**Background**

Car owners and households want one wrench for hexagon and square fasteners, in place of a set. We need an adjustable wrench of the 250 mm class. It will live in car boots and damp garages, be handled with oily hands and be dropped.

**Goals**

- Fit any hexagon or square up to 30 mm across flats (M20, ISO 272), and show the opening in millimetres up to 30.
- Be set by the thumb of the hand that holds it, with no more than 10 N. The setting must stay put under load and between strokes.
- Work where the handle has only 55° of room to swing. The user may turn the wrench over between strokes.
- Give at least 100 mm of grip, which neither slips in an oily hand nor moves on the handle.
- Hang on a hook up to 12 mm thick.

**Constraints**

- Class standard: 508 N m proof torque on a 28.58 mm hexagon mandrel, after which the jaw flats may be at most 0.23 mm out of parallel.
- Class standard: overall length 241 to 267 mm; head at most 16.9 mm thick, jaw tips at most 11.1 mm.
- Mass at most 560 g.
- No piece may come loose in a 1 m drop onto concrete.
- No rust in damp storage.
- 200,000 a year, at a factory cost of no more than 8 dollars, to sell at about 20.

The designer's answer:

**What the proof torque does to the jaws**

A hexagon of 28.58 mm has sides of 28.58 × 0.577 = 16.5 mm. The torque reaches it as two opposite forces at corners one side apart, so each flat sees 508 / 0.0165 = 30.8 kN. With the mandrel's corner on the rails, the outer of the two forces acts 1.5 sides, or 24.8 mm, out from them. Within the class length, a hand pulling 400 N at the middle of the grip, about 150 mm from the nut, gives only 60 N m. So the proof torque sizes the steel, and the hand sizes the grip.

**Which way the jaws face**

The 55° swing settles the head angle. Jaws in line with the handle need 60° for a hexagon and 90° for a square. At 15°, turning the wrench over brings a hexagon down to 30° but leaves a square at 60°. At 21° the two ways up differ by 42°, so a hexagon needs at most 42° and a square 48°. A screw running down the handle, with the jaws square to it, gains nothing from turning over and needs the full 60° and 90°. I take 21°, with the moving jaw sliding across the head.

**Moving the jaw and keeping it there**

A worm in a window through the head drives a rack on the jaw's bar. Its diameter is 16.5 mm: it stands about 1.6 mm proud of the forged head beside it, where the thumb finds it, yet stays below the 16.8 mm ground faces.

The thread is single start with 4 mm pitch, so 30 mm takes 7.5 turns. At the rack the lead angle is 5.2°. Thread and end-face friction together hold the worm down to a friction coefficient of about 0.06. A lead of 8 mm would halve the turns but need about 0.11, which oiled steel may not give.

A spring round the worm's pin pushes the worm against the wall that takes the load. It is 0.7 mm wire, 7 mm across, with three active coils, pressed from 7.5 to 5.3 mm: about 3.2 N/mm × 2.2 mm = 7 N. That takes up the 0.3 mm end play and adds drag. Friction at both ends costs the thumb about 1 N.

At proof load the worm's end face carries 30,800 / 68.6 mm² = 450 MPa. The thread is tighter. Two turns, each 3 mm thick at the root and engaged over some 6.7 mm, give 40 mm² and about 770 MPa in shear. Hardened 42CrMo4 yields in shear near 800. A sintered worm would help the cost aim but can't carry this, so the worm is turned from bar and hardened.

**Stopping the jaw from tipping**

The nut pushes 24.8 mm above the rails and the worm pushes back about 13 mm below them. That makes 30.8 kN × 37.8 mm = 1.16 kN m. The jaw's shoulders press on the rails and the bar's inner end pulls on the guide, roughly 30 mm apart, so the pull is about 39 kN.

A plain round bar in a slotted bore is the easy guide to make. But with a 9.9 mm bar and a 6 mm slot, the contact slopes at 37°, and half the pull would wedge each side of the slot outward with about 15 kN. I use a keyhole instead: lips square to the pull, with 1.0 mm of true flat on each side, flanks that lean in, and a round roof of 8 mm. The bar's lips fall away by 0.12 mm over their last 8 mm, so the tipped bar bears along them and not on its end. Play is 0.12 mm across bar and web, and 0.06 mm between shoulders and rails.

The bar reaches 16.5 mm behind the sliding flat. At the full 33 mm opening its end is still 0.5 mm short of the window, under the guide's roof. A web ties it to the jaw along the line of a hexagon's next flat. When the jaws close, a slanting round-bottomed notch in the fixed jaw takes that web. The price is that nuts below about 28.5 mm stop on the web and have 21 mm of flat, not the full 29.3 mm jaw depth.

**Steel where the load runs**

Frame and sliding jaw are 42CrMo4 at about 48 HRC. At 200,000 a year forging dies pay for themselves, and forging gives the thin handle and thick head in one piece. The dies part in the middle plane, with 5° of draft, and leave stock on every face that fits another. The guide and window are broached, and but for its lips' relief the bar has one section, so that it can be broached too. Head and sliding jaw are ground to one taper, 4.5° on each face, from 16.8 mm at the head's thickest down to 10.3 mm at the tips, close to what the standard allows. The post beside the window is about 10 mm wide, and the fixed jaw's root has a 7 mm radius. Nickel plating follows hardening and grinding.

For the handle, take the proof torque pulled near the tail. At the front of the grip the steel is about 21 × 8.3 mm and sees some 500 MPa, roughly a third of yield. An all-steel handle as full as the grip would add well over 200 g and break the mass limit. So the steel stays a thin tang and plastic makes up the girth.

**A grip that can't be pushed on**

The tail is 29 mm wide for its hanging hole, while the tang at the front of the grip is 21 mm. A sleeve that passed the tail would be loose in front, so the grip is moulded in place. Polypropylene alone is slick with oil, and a soft elastomer alone would creep on the steel. I mould a polypropylene core round the tang, then a TPE skin over it. A long pocket in each face of the tang keys the core; collars and an island on each face key the skin. Polypropylene also suits the cost aim.

**The pin, and putting it together**

A screwed pin could be taken out, but it needs a tapped bore and a driving slot. The cost aim decides for a pressed one: 4.9 mm, cold headed, its tip seated in the cone of a blind bore. Its knurl is 5.07 mm in a 5 mm reamed hole and stops 2.5 mm short of the window. Over the tolerance bands the interference is 0.02 to 0.11 mm.

Core and skin are moulded on the plated frame. The guide is oiled and the jaw slid in from the open side. The spring goes into the worm's counterbore, both are lowered into the window with the thread in the rack, and the pin is pressed home. Then the jaw is run through its travel.

**Check against the brief**

- Fasteners to 30 mm: met; the jaw opens to 33 mm. The notch splits the fixed flat down to 11.6 mm from the rails, so small thin nuts are better held nearer the tips.
- Scale to 30 mm: met, in 1 mm steps, read at the sliding jaw's root.
- Thumb force: about 1 N worked out, against 10; to be tested with dirt in the thread.
- Setting stays: to be tested; the friction sum is in its favour.
- Swing within 55°: met, 42° for hexagons and 48° for squares.
- Proof torque and 0.23 mm parallelism: not shown, and to be tested. I expect a lasting set, its size not yet worked out, not a purely elastic pass. I estimate that the web's fillet and the window's outer foot begin to yield near 270 N m; turned over, that foot begins near 180 N m and the fixed jaw's root near 270. The bar's lips bed in earlier: even spread over 8 mm, the pull gives 39,000 / (2 × 1.0 × 8) = 2,400 MPa, far above yield. The worm's thread has practically no margin at proof load. The thickness limits leave little room for more metal, so it must come from a wider post, a larger radius at the window's foot, with a smaller hub on the worm to clear it, and more thread in the rack. Before release the set has to be calculated past yield, both ways up, against the 0.23 mm.
- Length: met, 255 mm.
- Steel thickness: met as drawn, 16.8 mm at the head and 10.3 mm at the tips; grinding tolerance and nickel must share the 0.1 mm left at the head.
- Mass: met by volume and density, about 502 g.
- Grip length: met, 116 mm over the collars. Only 96 mm of it is soft skin, and the collars are slick with oil; if the 100 mm must all be soft, the skin has to grow by 4 mm. Slip in an oily hand and hold on the tang: to be tested.
- Hook: met; the hole is 13.5 mm at its narrowest.
- Drop: to be tested; it rests on the pin's press fit.
- Rust: to be tested. The phosphated spring is protected only while its oil lasts, and should change to stainless wire.
- Cost: not costed; pieces, plating, moulding and assembly have to be priced against the 8 dollars. The pressed pin, the polypropylene core and the forged blanks serve it.

Three trade-offs remain. The pin can't be removed, so a worn worm ends the tool's life. Below 0.5 mm of opening the second thread turn bears on only part of its flank, but no fastener is that thin. The grip's islands are about 5 mm thick over the tang's pockets and may sink a little.

design.py (build123d, millimetres) builds the pieces and their assembly, and ends with product, the parts list, where each made piece names the folder of its shop programs. Its other words: bodies: what moves as one, the first standing still; joins: how the copies of a body hold; joints: a tree, each at 0 in the pose drawn; holds_by: the pair that keeps a setting, or hand, or load; stops: copies that meet at the end of a range; couples: gears, screws, belts and cables; springs: their two ends; order: each copy with the way it comes from, and how far; show: about six seconds of the product at work; stands: false if it is held, hung or bolted down; yearly: how many are made in a year; spec: the ratings, loads, sizes and flows of such a product; tolerances: datums, sizes and fits that matter, by piece.

FILE: design.py
"""Adjustable wrench, 250 mm, with a two-shot grip.

X runs along the rails from the fixed jaw's flat, Y from the rails toward the handle, Z from the middle plane.
The corners of outlines and profiles are two coordinates and, where they are rounded, a radius.
"""
from functools import cache
from math import atan, cos, radians, sin, tan, tau

from build123d import *


# Jaws: the flats take hexagons to 32 across flats (ISO 272)
OPENING, OPENING_MAX = 30, 33
JAW_DEPTH, JAW_TAPER = 29.3, 4.5  # the jaws are kept thick for the proof torque
ROOT_SLOPE, ROOT_R = tan(radians(30)), 7  # the fixed root follows the hexagon's next flat, and the sliding one runs parallel to it; the fixed one is well rounded for the proof torque
ROOT_X, JAW_ROOT_X = 7, 10.5  # where the fixed and the sliding root meet the rails
FLAT_Y, CORNER_ANGLE = -8.3, 15  # from the end of its flat, the sliding jaw's corners fall back to clear the fixed root's fillet
NOTCH_Y, NOTCH_ANGLE = -7.7, 40  # a slanting, round-bottomed notch in the fixed root takes the web when the jaws close
NOTCH_L, NOTCH_H = 14, 11  # along its axis, and up from there
SCALE_MM, TICK_DEPTH, TICK_LENGTHS = 30, 0.2, {10: 4.5, 5: 3.2, 1: 2}
PROOF_TORQUE, PROOF_HEXAGON = 508, 28.58  # N m on the test mandrel of the 250 mm class

# Forgings: the underside mirrors the top
DRAFT, EDGE_R = 5, 0.6
STOCK, BROACH_STOCK, GRIND_STOCK = 1.6, 1, 0.3

# Frame: heights are from the middle plane
HEAD_Y, HEAD_H, RAIL_END = 11.7, 8.4, 48  # where the ground face ends, and the rails
STEPS = [(12.7, 7.7), (17.2, 7.7), (18.2, 6.7), (76, 3.9, 50), (215, 3.2)]
HEAD_OUTLINE = [(-21.2, 11.3, 18), (-15.2, -13.5, 60), (-2.8, -JAW_DEPTH, 4), (STOCK, -JAW_DEPTH, 2), (STOCK, -5.5, 3),
                (8.5, -STOCK, 3), (RAIL_END, -STOCK, 1.8), (45, 12, 30)]  # the post beside the window is kept stout for the proof torque
HEAD_ANGLE, HANDLE_X = 21, 14.5
HANDLE = Location((HANDLE_X, 0, 0), (0, 0, 90 - HEAD_ANGLE))  # its X runs down the handle
NECK_LEFT, NECK_RIGHT = (47, 65), (53, 60)  # where the tang's edges turn into the head, and the radius
TAIL_X, TAIL_R, TANG_TAPER = 207.5, 14.5, 1.7
HOLE_PROFILE = [(0, 0), (6.75, 0), (6.95, 1.2), (10.5, 3.5), (0, 3.5)]  # the hanging hole
WINDOW_X0, WINDOW_X1, WINDOW_Y0, WINDOW_Y1 = 17, 34.5, 12.2, 29.5
WINDOW_R, WINDOW_FOOT_R = 1.5, 2.6  # the load turns round the two corners beside the guide
WINDOW_LAND, WINDOW_FLARE, WINDOW_NOTCH = 5.5, 1.8, 2.8
WINDOW_LEDGE = 1.6  # forged, so that the guide is drilled in solid metal, and then cut away
PANEL_OUTLINE = [(18, 28, 1), (33.2, 28, 1), (44.3, 62.8, 2), (32.8, 62.8, 6.5)]
PANEL_FLOOR, PANEL_DRAFT = [(20, 1.5), (29, 1.5), (31.2, 2.8), (35.5, 3.7), (75, 2.5)], 33
KEY_XS, KEY_D, KEY_H, KEY_R, KEY_DRAFT = (96, 174), 14, 2.2, 1.5, 25  # a long pocket in each face keys the grip and lightens the tang

# Guide: a keyhole right through the head, its lips square to the load so that the bar can't wedge them apart
GUIDE_Y, GUIDE_D, SLOT_Y, SLOT_W = 10.4, 8, -1.2, 6
GUIDE_LEAN = radians(18)  # the flanks lean in from the lips to the round roof, so that the cheeks thicken toward the window
LIP_Y, LIP_R, FLANK_R, SLOT_R = 7.5, 0.45, 0.5, 1
PLAY = 0.12  # across the bar, across the web, and between lips and rails

# Sliding jaw, from its own flat
BAR_X0, BAR_X1 = -16.5, 29  # the inner end stays under the guide's roof at every opening
BAR_TOP, RAIL_GAP = GUIDE_Y + (GUIDE_D - PLAY) / 2, PLAY / 2
WEB_Y, WEB_R = -5.5, 4.8  # the web's edge ties the flat to the bar's inner end; it is filled out to the hexagon's next flat for the proof torque
WEB_END = WEB_Y - BAR_X0 * ROOT_SLOPE
RELIEF, RELIEF_L = 0.12, 8  # the bar's lips fall away toward its inner end, so that the tipped bar bears along them
JAW_BACK, JAW_HEEL = [(-STOCK, -JAW_DEPTH, 1.8), (3.2, -JAW_DEPTH, 2.5), (15.5, -16, 55)], (22.5, 1.2)
BLOCK_OUTLINE = [*JAW_BACK, (*JAW_HEEL, 2.5), (-STOCK, JAW_HEEL[1], 1.8)]
SLIDE_OUTLINE = [*JAW_BACK, (*JAW_HEEL, 25), (BAR_X1, 9.5, 2), (BAR_X1, BAR_TOP + STOCK, 1.8), (BAR_X0 - STOCK, BAR_TOP + STOCK, 1.8),
                 (BAR_X0 - STOCK, WEB_END - STOCK, 1.8), (-STOCK, WEB_Y - STOCK, WEB_R)]
SLIDE_STEPS = [(-35, 4.1), (3, 4.1, 1.5), (6, 5.9, 1.5), (12, 5.9, 1.5), (16.5, 2.5)]  # web and bar as forged

# Worm: single start, right hand
PITCH, FLANK = 4, radians(20)
WORM_Y, WORM_D, WORM_ROOT, WORM_CREST, END_PLAY = 20, 16.5, 11, 1, 0.3
WORM_L = WINDOW_X1 - WINDOW_X0 - END_PLAY
WORM_X = WINDOW_X1 - WORM_L
HUB_D, HUB_L, RUN_OUT = 10.6, 2.2, 1.5
GROOVE_W = PITCH - WORM_CREST - (WORM_D - WORM_ROOT) * tan(FLANK)  # at the worm's root
SERRATIONS, SERRATION_DEPTH = 60, 0.25  # a straight knurl across the crests
WORM_BORE, SEAT_D, SEAT_L = 5, 7.5, 5

# Rack: each gap is the worm's thread with backlash, and slants at its lead angle
BACKLASH, ROOT_CLEARANCE, GAP_R = 0.12, 0.35, 0.3
RACK_X0, RACK_GAPS = -10.8, 10  # the uncut end before the first gap is the opening stop
CREST_Y = WORM_Y - WORM_D / 2
LEAD_ANGLE = atan(PITCH / tau / (WORM_Y - (CREST_Y + BAR_TOP) / 2))
GROOVE_Z = (OPENING + RACK_X0 + PITCH / 2 - WORM_X) % PITCH  # where a groove of the worm faces the rack

# Pin and spring: the pin's tip seats in the drill's cone, with the knurl well short of the window
PIN_D, PIN_L, PIN_TIP, PIN_LEAD, PIN_CHAMFER = 4.9, 34, 3.5, 1.5, 0.4
KNURL_D, KNURL_L = 5.07, 6
PIN_HOLE, PIN_HOLE_X, PIN_MOUTH_X = 5, 10, 44  # as reamed, and where its countersink begins
PIN_DRILL, PIN_DRILL_X, DRILL_POINT = 4.8, 8, 0.3  # as drilled to the point, and the cone's length in diameters
PIN_X = PIN_DRILL_X + DRILL_POINT * PIN_TIP
PIN_PROFILE = [(0, 0), (PIN_TIP / 2, 0), (PIN_D / 2, PIN_LEAD), (PIN_D / 2, PIN_L - KNURL_L - 2 * PIN_CHAMFER),
               (KNURL_D / 2, PIN_L - KNURL_L), (KNURL_D / 2, PIN_L - PIN_CHAMFER), (KNURL_D / 2 - PIN_CHAMFER, PIN_L), (0, PIN_L)]
SPRING_D, SPRING_WIRE, SPRING_COILS, SPRING_FREE = 7, 0.7, 3, 7.5
SPRING_L = SEAT_L + END_PLAY

# Grip, a soft skin on a hard core; the skin's fine grain is left off
# Rows along the handle: x, finger side, straight side, half thickness
GRIP_SLANT, GRIP_FULLNESS, GRIP_EDGE, GRIP_DRAFT = 18, 4, 2.2, 2
FRONT_COLLAR = [(86, 14.5, 16.6, 7.5), (78, 14.5, 16.6, 7.5)]
REAR_COLLAR = [(180, 18.4, 18.4, 7.5), (185, 19.7, 18.7, 7.9), (190, 20, 18.5, 7.9)]
SLEEVE = [(82, 12.6, 13.6, 5.7), (184, 15.9, 16.2, 5.3)]  # the core under the skin
SKIN_X0, SKIN_X1, SKIN_H = 85, 181, 7.3
FINGER_SIDE, STRAIGHT_SIDE = (15.2, 19), (16.2, 18.2)  # at the skin's two ends
FINGER_X, FINGER_PITCH, FINGER_DEPTH = 107.5, 27, 2.2  # from the first crest between the finger grooves
ISLAND_ENDS = [(110.5, 5.7), (154, 8.8)]  # x, radius

MIDDLE = HEAD_H  # height of the middle plane above the floor


def face_h(y):
    """Half the thickness between the ground faces."""
    return HEAD_H + (y - HEAD_Y) * tan(radians(JAW_TAPER))


def on_handle(x, y=0):
    point = (HANDLE * Pos(x, y)).position
    return point.X, point.Y


def tang_edge(x, side):
    return on_handle(x, side * (TAIL_R - (TAIL_X - x) * sin(radians(TANG_TAPER))) / cos(radians(TANG_TAPER)))


def rounded(corners):
    with BuildSketch() as shape:
        Polygon(*[c[:2] for c in corners], align=None)
        for x, y, r in (c for c in corners if len(c) == 3):
            fillet(shape.vertices().sort_by_distance((x, y, 0))[0], r)
    return shape.sketch


def under(profile):
    """All that lies under a profile of heights along Y."""
    with BuildPart() as part:
        with BuildSketch(Plane.YZ):
            add(rounded([(profile[0][0], -1), (profile[-1][0], -1), *profile[::-1]]))
        extrude(amount=120, both=True)
    return part.part


def forged(outline, profile):
    """What the upper die forms: an outline with draft, under a profile, its edge rounded."""
    with BuildPart() as half:
        extrude(outline, amount=HEAD_H + 1)
        draft(half.faces() - half.faces().filter_by(Plane.XY), Plane.XY, DRAFT)
        add(under(profile), mode=Mode.INTERSECT)
        tops = half.faces().filter_by(lambda f: f.normal_at().Z > 0.5).edges()
        walls = half.faces().filter_by(lambda f: 0 < f.normal_at().Z < 0.5).edges()
        fillet([e for e in tops if e in walls], EDGE_R)
    return half.part


def ground_off():
    """What the wheel takes off the two faces of the head."""
    with BuildPart() as part:
        with BuildSketch(Plane.YZ):
            Polygon((-35, face_h(-35)), (15, face_h(15)), (15, 10), (-35, 10), align=None)
        extrude(amount=60, both=True)
        mirror(about=Plane.XY)
    return part.part


def window(grow=0, notch=0, foot=WINDOW_FOOT_R):
    x0, x1, y0, y1 = WINDOW_X0 - grow, WINDOW_X1 + grow, WINDOW_Y0 - grow - notch, WINDOW_Y1 + grow
    return rounded([(x0, y0, foot), (x1, y0, foot), (x1, y1, WINDOW_R), (x0, y1, WINDOW_R)])


def keyhole(gap=0):
    """The guide's section in Y and Z; with a gap all round, that of bar and web."""
    slot, bar, lip = SLOT_W / 2 - gap, GUIDE_D / 2 - gap, LIP_Y + gap
    roof_y, roof_z = GUIDE_Y + bar * sin(GUIDE_LEAN), bar * cos(GUIDE_LEAN)
    side = [(SLOT_Y, slot, SLOT_R), (lip, slot, LIP_R + gap), (lip, roof_z + (roof_y - lip) * tan(GUIDE_LEAN), FLANK_R - gap), (roof_y, roof_z)]
    with BuildSketch() as shape:
        with BuildLine():
            FilletPolyline(*[(y, -z) for y, z, *_ in side[::-1]], *[c[:2] for c in side], radius=[c[2] for c in side[2::-1] + side[:3]])
            ThreePointArc((roof_y, roof_z), (GUIDE_Y + bar, 0), (roof_y, -roof_z))
        make_face()
    return shape.sketch


def tick(length):
    with BuildPart() as groove:
        with BuildSketch(Plane((0, length, face_h(length) - TICK_DEPTH), (1, 0, 0), (0, -1, -tan(radians(JAW_TAPER))))):
            Triangle(a=3 * TICK_DEPTH, B=60, C=60, align=(Align.CENTER, Align.MAX), rotation=180)
        extrude(amount=length + 1)
    return groove.part


@cache
def frame_forging():
    end = TAIL_X - TAIL_R * sin(radians(TANG_TAPER))
    corners = [(*tang_edge(NECK_LEFT[0], 1), NECK_LEFT[1]), *HEAD_OUTLINE, (*tang_edge(NECK_RIGHT[0], -1), NECK_RIGHT[1])]
    with BuildSketch() as outline:
        with BuildLine():
            FilletPolyline(tang_edge(end, 1), *[c[:2] for c in corners], tang_edge(end, -1), radius=[c[2] for c in corners])
            ThreePointArc(tang_edge(end, -1), on_handle(TAIL_X + TAIL_R), tang_edge(end, 1))
        make_face()
    with BuildPart() as panel:  # sunk in the neck, and bevelled toward the worm for the thumb
        with BuildSketch(Plane.XY.offset(PANEL_FLOOR[0][1] - 0.1)):
            add(rounded(PANEL_OUTLINE))
        extrude(amount=HEAD_H, taper=-PANEL_DRAFT)
        add(under(PANEL_FLOOR), mode=Mode.SUBTRACT)
    with BuildPart() as pocket:
        with BuildSketch(Plane.XY.offset(KEY_H)):
            SlotCenterPoint((sum(KEY_XS) / 2, 0), (KEY_XS[0], 0), KEY_D)
        extrude(amount=2, taper=-KEY_DRAFT)
        fillet(pocket.edges().group_by(Axis.Z)[0], KEY_R)
    with BuildPart() as forging:
        add(forged(outline.sketch, [(y, face_h(y) + GRIND_STOCK) for y in (-35, HEAD_Y - GRIND_STOCK)] + STEPS))
        add(panel.part, mode=Mode.SUBTRACT)
        loft([window(-STOCK, -WINDOW_LEDGE), Pos(Z=WINDOW_LAND) * window(-BROACH_STOCK),
              Pos(Z=HEAD_H + 0.5) * window(WINDOW_FLARE, WINDOW_NOTCH, WINDOW_R)], ruled=True, mode=Mode.SUBTRACT)
        with BuildSketch(Plane(on_handle(TAIL_X), (1, 0, 0), (0, -1, 0))):
            Polygon(*HOLE_PROFILE, align=None)
        revolve(axis=Axis(on_handle(TAIL_X), (0, 0, 1)), mode=Mode.SUBTRACT)
        add(HANDLE * pocket.part, mode=Mode.SUBTRACT)
        mirror(about=Plane.XY)
    return forging.part


def make_frame():
    with BuildPart() as frame:
        add(frame_forging())
        add(ground_off(), mode=Mode.SUBTRACT)
        with BuildSketch():  # the mouth with its flat, root and rails, and the worm's window
            add(rounded([(0, -35), (55, -35), (55, 0), (ROOT_X, 0, ROOT_R), (0, -ROOT_X * ROOT_SLOPE, ROOT_R)]))
            add(window())
        extrude(amount=10, both=True, mode=Mode.SUBTRACT)
        extrude(Plane.YZ * keyhole(), amount=RAIL_END + 2, both=True, mode=Mode.SUBTRACT)
        with BuildSketch(Pos(0, NOTCH_Y) * Rot(0, 0, -NOTCH_ANGLE) * Plane.YZ.location):
            SlotCenterPoint((NOTCH_H / 2, 0), (0, 0), SLOT_W)
        extrude(amount=NOTCH_L, both=True, mode=Mode.SUBTRACT)
        with BuildSketch():  # pin bore, countersunk, and blind beyond the window
            with Locations((0, WORM_Y)):
                Polygon((PIN_DRILL_X, 0), (PIN_MOUTH_X + 1.5, 0), (PIN_MOUTH_X + 1.5, PIN_HOLE / 2 + 1.5), (PIN_MOUTH_X, PIN_HOLE / 2), (PIN_HOLE_X, PIN_HOLE / 2),
                        (PIN_HOLE_X, PIN_DRILL / 2), (PIN_DRILL_X + DRILL_POINT * PIN_DRILL, PIN_DRILL / 2), align=None)
        revolve(axis=Axis((0, WORM_Y, 0), (1, 0, 0)), mode=Mode.SUBTRACT)
        lengths = [max(length for step, length in TICK_LENGTHS.items() if k % step == 0) for k in range(SCALE_MM + 1)]
        add([Pos(JAW_ROOT_X + k) * tick(length) for k, length in enumerate(lengths)], mode=Mode.SUBTRACT)  # read at the sliding jaw's root
    return frame.part


def jaw_forging():
    with BuildPart() as forging:
        add(forged(rounded(BLOCK_OUTLINE), [(y, face_h(y) + GRIND_STOCK) for y in (-35, 5)]))
        add(forged(rounded(SLIDE_OUTLINE), SLIDE_STEPS))
        mirror(about=Plane.XY)
    return forging.part


def beside_bar():
    """In Y and Z: all that lies round bar and web, down to the shoulders that ride on the rails."""
    with BuildSketch() as shape:
        with Locations((-RAIL_GAP, 0)):
            Rectangle(22, 20, align=(Align.MIN, Align.CENTER))
        add(keyhole(PLAY / 2), mode=Mode.SUBTRACT)
    return shape.sketch


def beside_lips():
    """In Y and Z: a fork that passes over the bar and touches only its lips."""
    with BuildSketch() as shape:
        add(beside_bar())
        with Locations((LIP_Y + FLANK_R, 0)):
            Rectangle(GUIDE_D, 2 * GUIDE_D, align=(Align.MIN, Align.CENTER), mode=Mode.SUBTRACT)
        split(bisect_by=Plane.YZ.offset(LIP_Y - 2))
    return shape.sketch


def before_flat():
    """All that lies before the flat, the web's edge and the bar's inner end."""
    return rounded([(0, -35), (0, WEB_Y, WEB_R), (BAR_X0, WEB_END), (BAR_X0, 20), (-25, 20), (-25, -35)])


def rack_gaps():
    """The last gap runs out to the bar's outer end."""
    root, top = CREST_Y - ROOT_CLEARANCE, BAR_TOP + 0.5
    foot, mouth = ((WORM_CREST + BACKLASH) / 2 + (y - CREST_Y) * tan(FLANK) for y in (root, top))
    gap = [(-mouth, top), (-foot, root, GAP_R), (foot, root, GAP_R), (mouth, top)]
    comb = [(RACK_X0 + k * PITCH + x, *rest) for k in range(RACK_GAPS) for x, *rest in gap]
    return rounded([*comb[:-2], (35, root), (35, 22), (comb[0][0], 22)])


def make_sliding_jaw():
    with BuildPart() as jaw:
        add(jaw_forging())
        add(ground_off(), mode=Mode.SUBTRACT)
        extrude(before_flat(), amount=10, both=True, mode=Mode.SUBTRACT)
        extrude(Plane.YZ * beside_bar(), amount=35, both=True, mode=Mode.SUBTRACT)
        extrude(Plane.YZ.offset(BAR_X0 + RELIEF_L) * beside_lips(), amount=RELIEF_L + 1, dir=(-RELIEF_L, RELIEF, 0), mode=Mode.SUBTRACT)
        with BuildSketch(Plane.XY.offset((SLOT_W - PLAY) / 2)) as root:  # on both sides of the web
            with Locations((JAW_ROOT_X, -RAIL_GAP)):
                Polygon((0, 0), (-20, 0), (-20, -20 * ROOT_SLOPE), align=None)
            with Locations(Location((0, FLAT_Y), -CORNER_ANGLE)):
                Rectangle(5, 8, align=(Align.MAX, Align.CENTER))
        extrude(amount=10, mode=Mode.SUBTRACT)
        extrude(root.sketch.mirror(Plane.XY), amount=10, dir=(0, 0, -1), mode=Mode.SUBTRACT)
        extrude(rack_gaps(), amount=10, dir=(-sin(LEAD_ANGLE), 0, cos(LEAD_ANGLE)), both=True, mode=Mode.SUBTRACT)
    return jaw.part


def make_worm():
    """Along Z from the spring's end; its X points at the rack."""
    top = WORM_D / 2 + 0.2
    half = GROOVE_W / 2 + (top - WORM_ROOT / 2) * tan(FLANK)
    with BuildPart() as groove:
        with BuildSketch(Plane.XZ):
            Polygon((WORM_ROOT / 2, -GROOVE_W / 2), (top, -half), (top, half), (WORM_ROOT / 2, GROOVE_W / 2), align=None)
        sweep(path=Edge.make_helix(PITCH, PITCH, WORM_ROOT / 2), is_frenet=True)
    with BuildPart() as worm:
        with BuildSketch(Plane.XZ):
            Polygon((SEAT_D / 2, 0), (HUB_D / 2, 0), (HUB_D / 2, HUB_L), (WORM_D / 2, HUB_L + RUN_OUT), (WORM_D / 2, WORM_L - HUB_L - RUN_OUT),
                    (HUB_D / 2, WORM_L - HUB_L), (HUB_D / 2, WORM_L), (WORM_BORE / 2, WORM_L), (WORM_BORE / 2, SEAT_L), (SEAT_D / 2, SEAT_L), align=None)
        revolve(axis=Axis.Z)
        with BuildSketch():
            with PolarLocations(WORM_D / 2 - SERRATION_DEPTH, SERRATIONS):
                Polygon((0, 0), *[(1.4 * SERRATION_DEPTH, s * 1.4 * SERRATION_DEPTH) for s in (-1, 1)], align=None)
        extrude(amount=WORM_L, mode=Mode.SUBTRACT)
        for k in range(-1, int(WORM_L / PITCH) + 1):
            add(Pos(Z=GROOVE_Z + k * PITCH) * groove.part, mode=Mode.SUBTRACT)
    return worm.part


def make_worm_pin():
    """Its knurled end is pressed into the frame, whose harder bore flattens the crests; the knurl is drawn plain"""
    with BuildPart() as pin:
        with BuildSketch(Plane.XZ):
            Polygon(*PIN_PROFILE, align=None)
        revolve(axis=Axis.Z)
    return pin.part


def make_worm_spring():
    """It presses the worm on the wall that takes the load, whose friction keeps the setting."""
    with BuildPart() as spring:
        with BuildSketch():
            Circle(SPRING_D / 2)
            Circle(SPRING_D / 2 - SPRING_WIRE, mode=Mode.SUBTRACT)
        extrude(amount=SPRING_L)
    return spring.part


def slanted(x, y):
    """The grip's ends and sections slant as the head does."""
    return x - y * tan(radians(GRIP_SLANT)), y


def grip_section(x, finger, straight, h, over=0):
    """A rectangle with crowned faces and full corners, fuller all round by over."""
    finger, straight, h = finger + over, straight + over, h + over
    points = []
    for angle in map(radians, range(30, 390, 15)):
        r = (cos(angle) ** GRIP_FULLNESS + sin(angle) ** GRIP_FULLNESS) ** (-1 / GRIP_FULLNESS)
        points.append((*slanted(x, (straight - finger) / 2 + (straight + finger) / 2 * r * cos(angle)), h * r * sin(angle)))
    return Face(Wire(Edge.make_spline(points, periodic=True, parameters=list(range(len(points) + 1)))))


def across_grip(x0, x1, taper):
    """All between two slanted ends."""
    with BuildPart() as part:
        with BuildSketch():
            Polygon(slanted(x0, -30), slanted(x1, -30), slanted(x1, 30), slanted(x0, 30), align=None)
        extrude(amount=12, both=True, taper=taper)
    return part.part


def skin_row(x):
    share = (x - SKIN_X0) / (SKIN_X1 - SKIN_X0)
    finger, straight = (a + (b - a) * share for a, b in (FINGER_SIDE, STRAIGHT_SIDE))
    turn = tau * max((x - FINGER_X) / FINGER_PITCH, -0.5)
    return x, finger + FINGER_DEPTH / 2 * (cos(turn) + cos(2 * turn) / 6), straight, SKIN_H


@cache
def skin_body(over=0):
    """The outside of the grip between its collars."""
    with BuildPart() as body:
        loft([grip_section(*skin_row(x), over) for x in range(SKIN_X0 - 3, SKIN_X1 + 4, 3)])
        add(across_grip(SKIN_X0, SKIN_X1, -GRIP_DRAFT), mode=Mode.INTERSECT)
    return body.part


def islands():
    (x0, r0), (x1, r1) = ISLAND_ENDS
    lean = Vector(r0 - r1, ((x1 - x0) ** 2 - (r1 - r0) ** 2) ** 0.5).normalized()
    a, b = Vector(x0, 0) + lean * r0, Vector(x1, 0) + lean * r1
    with BuildPart() as part:
        with BuildSketch(Plane.XY.offset(4)):
            with BuildLine():
                ThreePointArc(a, (x0 - r0, 0), (a.X, -a.Y))
                Line((a.X, -a.Y), (b.X, -b.Y))
                ThreePointArc((b.X, -b.Y), (x1 + r1, 0), b)
                Line(b, a)
            make_face()
        extrude(amount=5, taper=GRIP_DRAFT)
        mirror(about=Plane.XY)
    return part.part

@cache
def collars(over=0):
    with BuildPart() as part:
        for rows, way in ((FRONT_COLLAR, -1), (REAR_COLLAR, 1)):
            x, *sizes = rows[-1]
            loft([grip_section(*row, over) for row in rows])
            loft([grip_section(x + way * GRIP_EDGE * sin(a), *[v - GRIP_EDGE * (1 - cos(a)) for v in sizes], over) for a in map(radians, (0, 25, 50, 75))])
        add(across_grip(FRONT_COLLAR[-1][0] - GRIP_EDGE + 0.2, REAR_COLLAR[-1][0] + GRIP_EDGE - 0.2, GRIP_DRAFT), mode=Mode.INTERSECT)
        add(across_grip(SKIN_X0, SKIN_X1, -GRIP_DRAFT), mode=Mode.SUBTRACT)
    return part.part


@cache
def core_body(over=0):
    """The first shot's outside: two collars, the sleeve between them and an island on each face, which key the skin."""
    with BuildPart() as body:
        add(collars(over))
        loft([grip_section(*row) for row in SLEEVE])
        add(skin_body(over) & islands())
    return body.part


def make_grip_core():
    with BuildPart() as core:
        add(core_body())
        add(HANDLE.inverse() * frame_forging(), mode=Mode.SUBTRACT)
    return core.part


def make_grip_skin():
    with BuildPart() as skin:
        add(skin_body())
        add(islands(), mode=Mode.SUBTRACT)
        loft([grip_section(*row) for row in SLEEVE], mode=Mode.SUBTRACT)
    return skin.part


def on_pin(x):
    return Plane((x, WORM_Y, MIDDLE), (0, -1, 0), (1, 0, 0)).location


if __name__ == "__main__":
    assembly = Compound(children=[
        Location((0, 0, MIDDLE)) * make_frame(),  # Frame-1
        Location((OPENING, 0, MIDDLE)) * make_sliding_jaw(),  # Sliding jaw-1
        on_pin(WORM_X) * make_worm(),  # Worm-1
        on_pin(PIN_X) * make_worm_pin(),  # Worm pin-1
        on_pin(WINDOW_X0) * make_worm_spring(),  # Worm spring-1
        Location((0, 0, MIDDLE)) * HANDLE * make_grip_core(),  # Grip core-1
        Location((0, 0, MIDDLE)) * HANDLE * make_grip_skin(),  # Grip skin-1
    ])

TURN = 360 / PITCH  # degrees of the worm for each mm of the jaw
HEXAGON_SIDE = PROOF_HEXAGON * ROOT_SLOPE
JAW_FORCE = round(1000 * PROOF_TORQUE / HEXAGON_SIDE, -2)  # N on each flat at the proof torque
CORNER_Y = -1.5 * HEXAGON_SIDE  # the mandrel's outer corner bears on the sliding jaw, or on the fixed one if the wrench is turned over
product = {
    "name": "Adjustable wrench",
    "yearly": 200000,
    "pieces": {
        "Frame": {"folder": "frame", "material": "alloy steel 42CrMo4", "finish": "nickel"},
        "Sliding jaw": {"folder": "sliding_jaw", "material": "alloy steel 42CrMo4", "finish": "nickel"},
        "Worm": {"folder": "worm", "material": "alloy steel 42CrMo4", "finish": "blackened steel"},  # black nickel
        "Worm pin": {"folder": "worm_pin", "material": "alloy steel 42CrMo4", "finish": "zinc steel"},
        "Worm spring": {"folder": "worm_spring", "material": "spring steel", "finish": "blackened steel"},  # phosphated
        "Grip core": {"folder": "grip_core", "material": "PP", "finish": "#e02a14 plastic"},
        "Grip skin": {"folder": "grip_skin", "material": "TPE", "finish": "black rubber"},
    },
    "bodies": {"frame": ["Frame-1"], "jaw": ["Sliding jaw-1"], "worm": ["Worm-1"]},
    "joins": [["Worm pin-1", "Frame-1", "press"], ["Grip core-1", "Frame-1", "overmould"], ["Grip skin-1", "Grip core-1", "overmould"]],
    "joints": [
        {"name": "worm", "type": "hinge", "on": "frame", "moves": "worm", "at": [WORM_X, WORM_Y, MIDDLE], "axis": [-1, 0, 0],
         "range": [-OPENING * TURN, (OPENING_MAX - OPENING) * TURN], "holds_by": ["Worm-1", "Frame-1"]},
        {"name": "jaw", "type": "slide", "on": "frame", "moves": "jaw", "at": [OPENING, GUIDE_Y, MIDDLE], "axis": [1, 0, 0],
         "range": [-OPENING, OPENING_MAX - OPENING]},
    ],
    "couples": [{"follows": "jaw", "drive": "worm", "ratio": 1 / TURN, "between": ["Sliding jaw-1", "Worm-1"]}],
    "stops": [{"joint": "jaw", "at": -OPENING, "between": ["Sliding jaw-1", "Frame-1"]},
              {"joint": "jaw", "at": OPENING_MAX - OPENING, "between": ["Sliding jaw-1", "Worm-1"]}],
    "springs": [{"copy": "Worm spring-1", "from": ["frame", [WINDOW_X0, WORM_Y, MIDDLE]], "to": ["worm", [WINDOW_X0 + SPRING_L, WORM_Y, MIDDLE]]}],
    "order": [
        {"put": ["Frame-1"]},
        {"put": ["Grip core-1"], "from": [0, 0, 1], "travel": 20},  # not put on, but moulded in place round the tang
        {"put": ["Grip skin-1"], "from": [0, 0, 1], "travel": 20},  # not put on, but moulded in place over the core
        {"put": ["Sliding jaw-1"], "from": [1, 0, 0], "travel": 40},
        {"group": "sprung worm", "steps": [{"put": ["Worm-1"]}, {"put": ["Worm spring-1"], "from": [-1, 0, 0], "travel": 10}]},
        {"put": ["@sprung worm"], "path": [[0, 1, 0], [0, 0, 25]]},
        {"put": ["Worm pin-1"], "from": [1, 0, 0], "travel": 40},
    ],
    "show": [{"move": {"worm": -OPENING * TURN}, "seconds": 3}, {"move": {"worm": (17 - OPENING) * TURN}, "seconds": 1.8}, {"move": {"worm": 0}, "seconds": 1.4}],
    "stands": False,
    "tolerances": {  # so that the knurl grips in every bore
        "Worm pin": {"features": [{"at": [KNURL_D / 2, 0, PIN_L - KNURL_L / 2], "size": [-0.02, 0.04]}]},
        "Frame": {"features": [{"at": [PIN_MOUTH_X - KNURL_L / 2, WORM_Y, 0], "d": PIN_HOLE, "size": [0, 0.03]}]},
    },
    "spec": {"work": [{"drive": "worm", "by": "finger", "out": "jaw", "travel": SCALE_MM}],
             "loads": [{"on": "Sliding jaw-1", "newtons": JAW_FORCE, "way": [1, 0, 0], "at": [OPENING, CORNER_Y, MIDDLE]},
                       {"on": "Frame-1", "newtons": JAW_FORCE, "way": [-1, 0, 0], "at": [0, CORNER_Y, MIDDLE]}]},
}
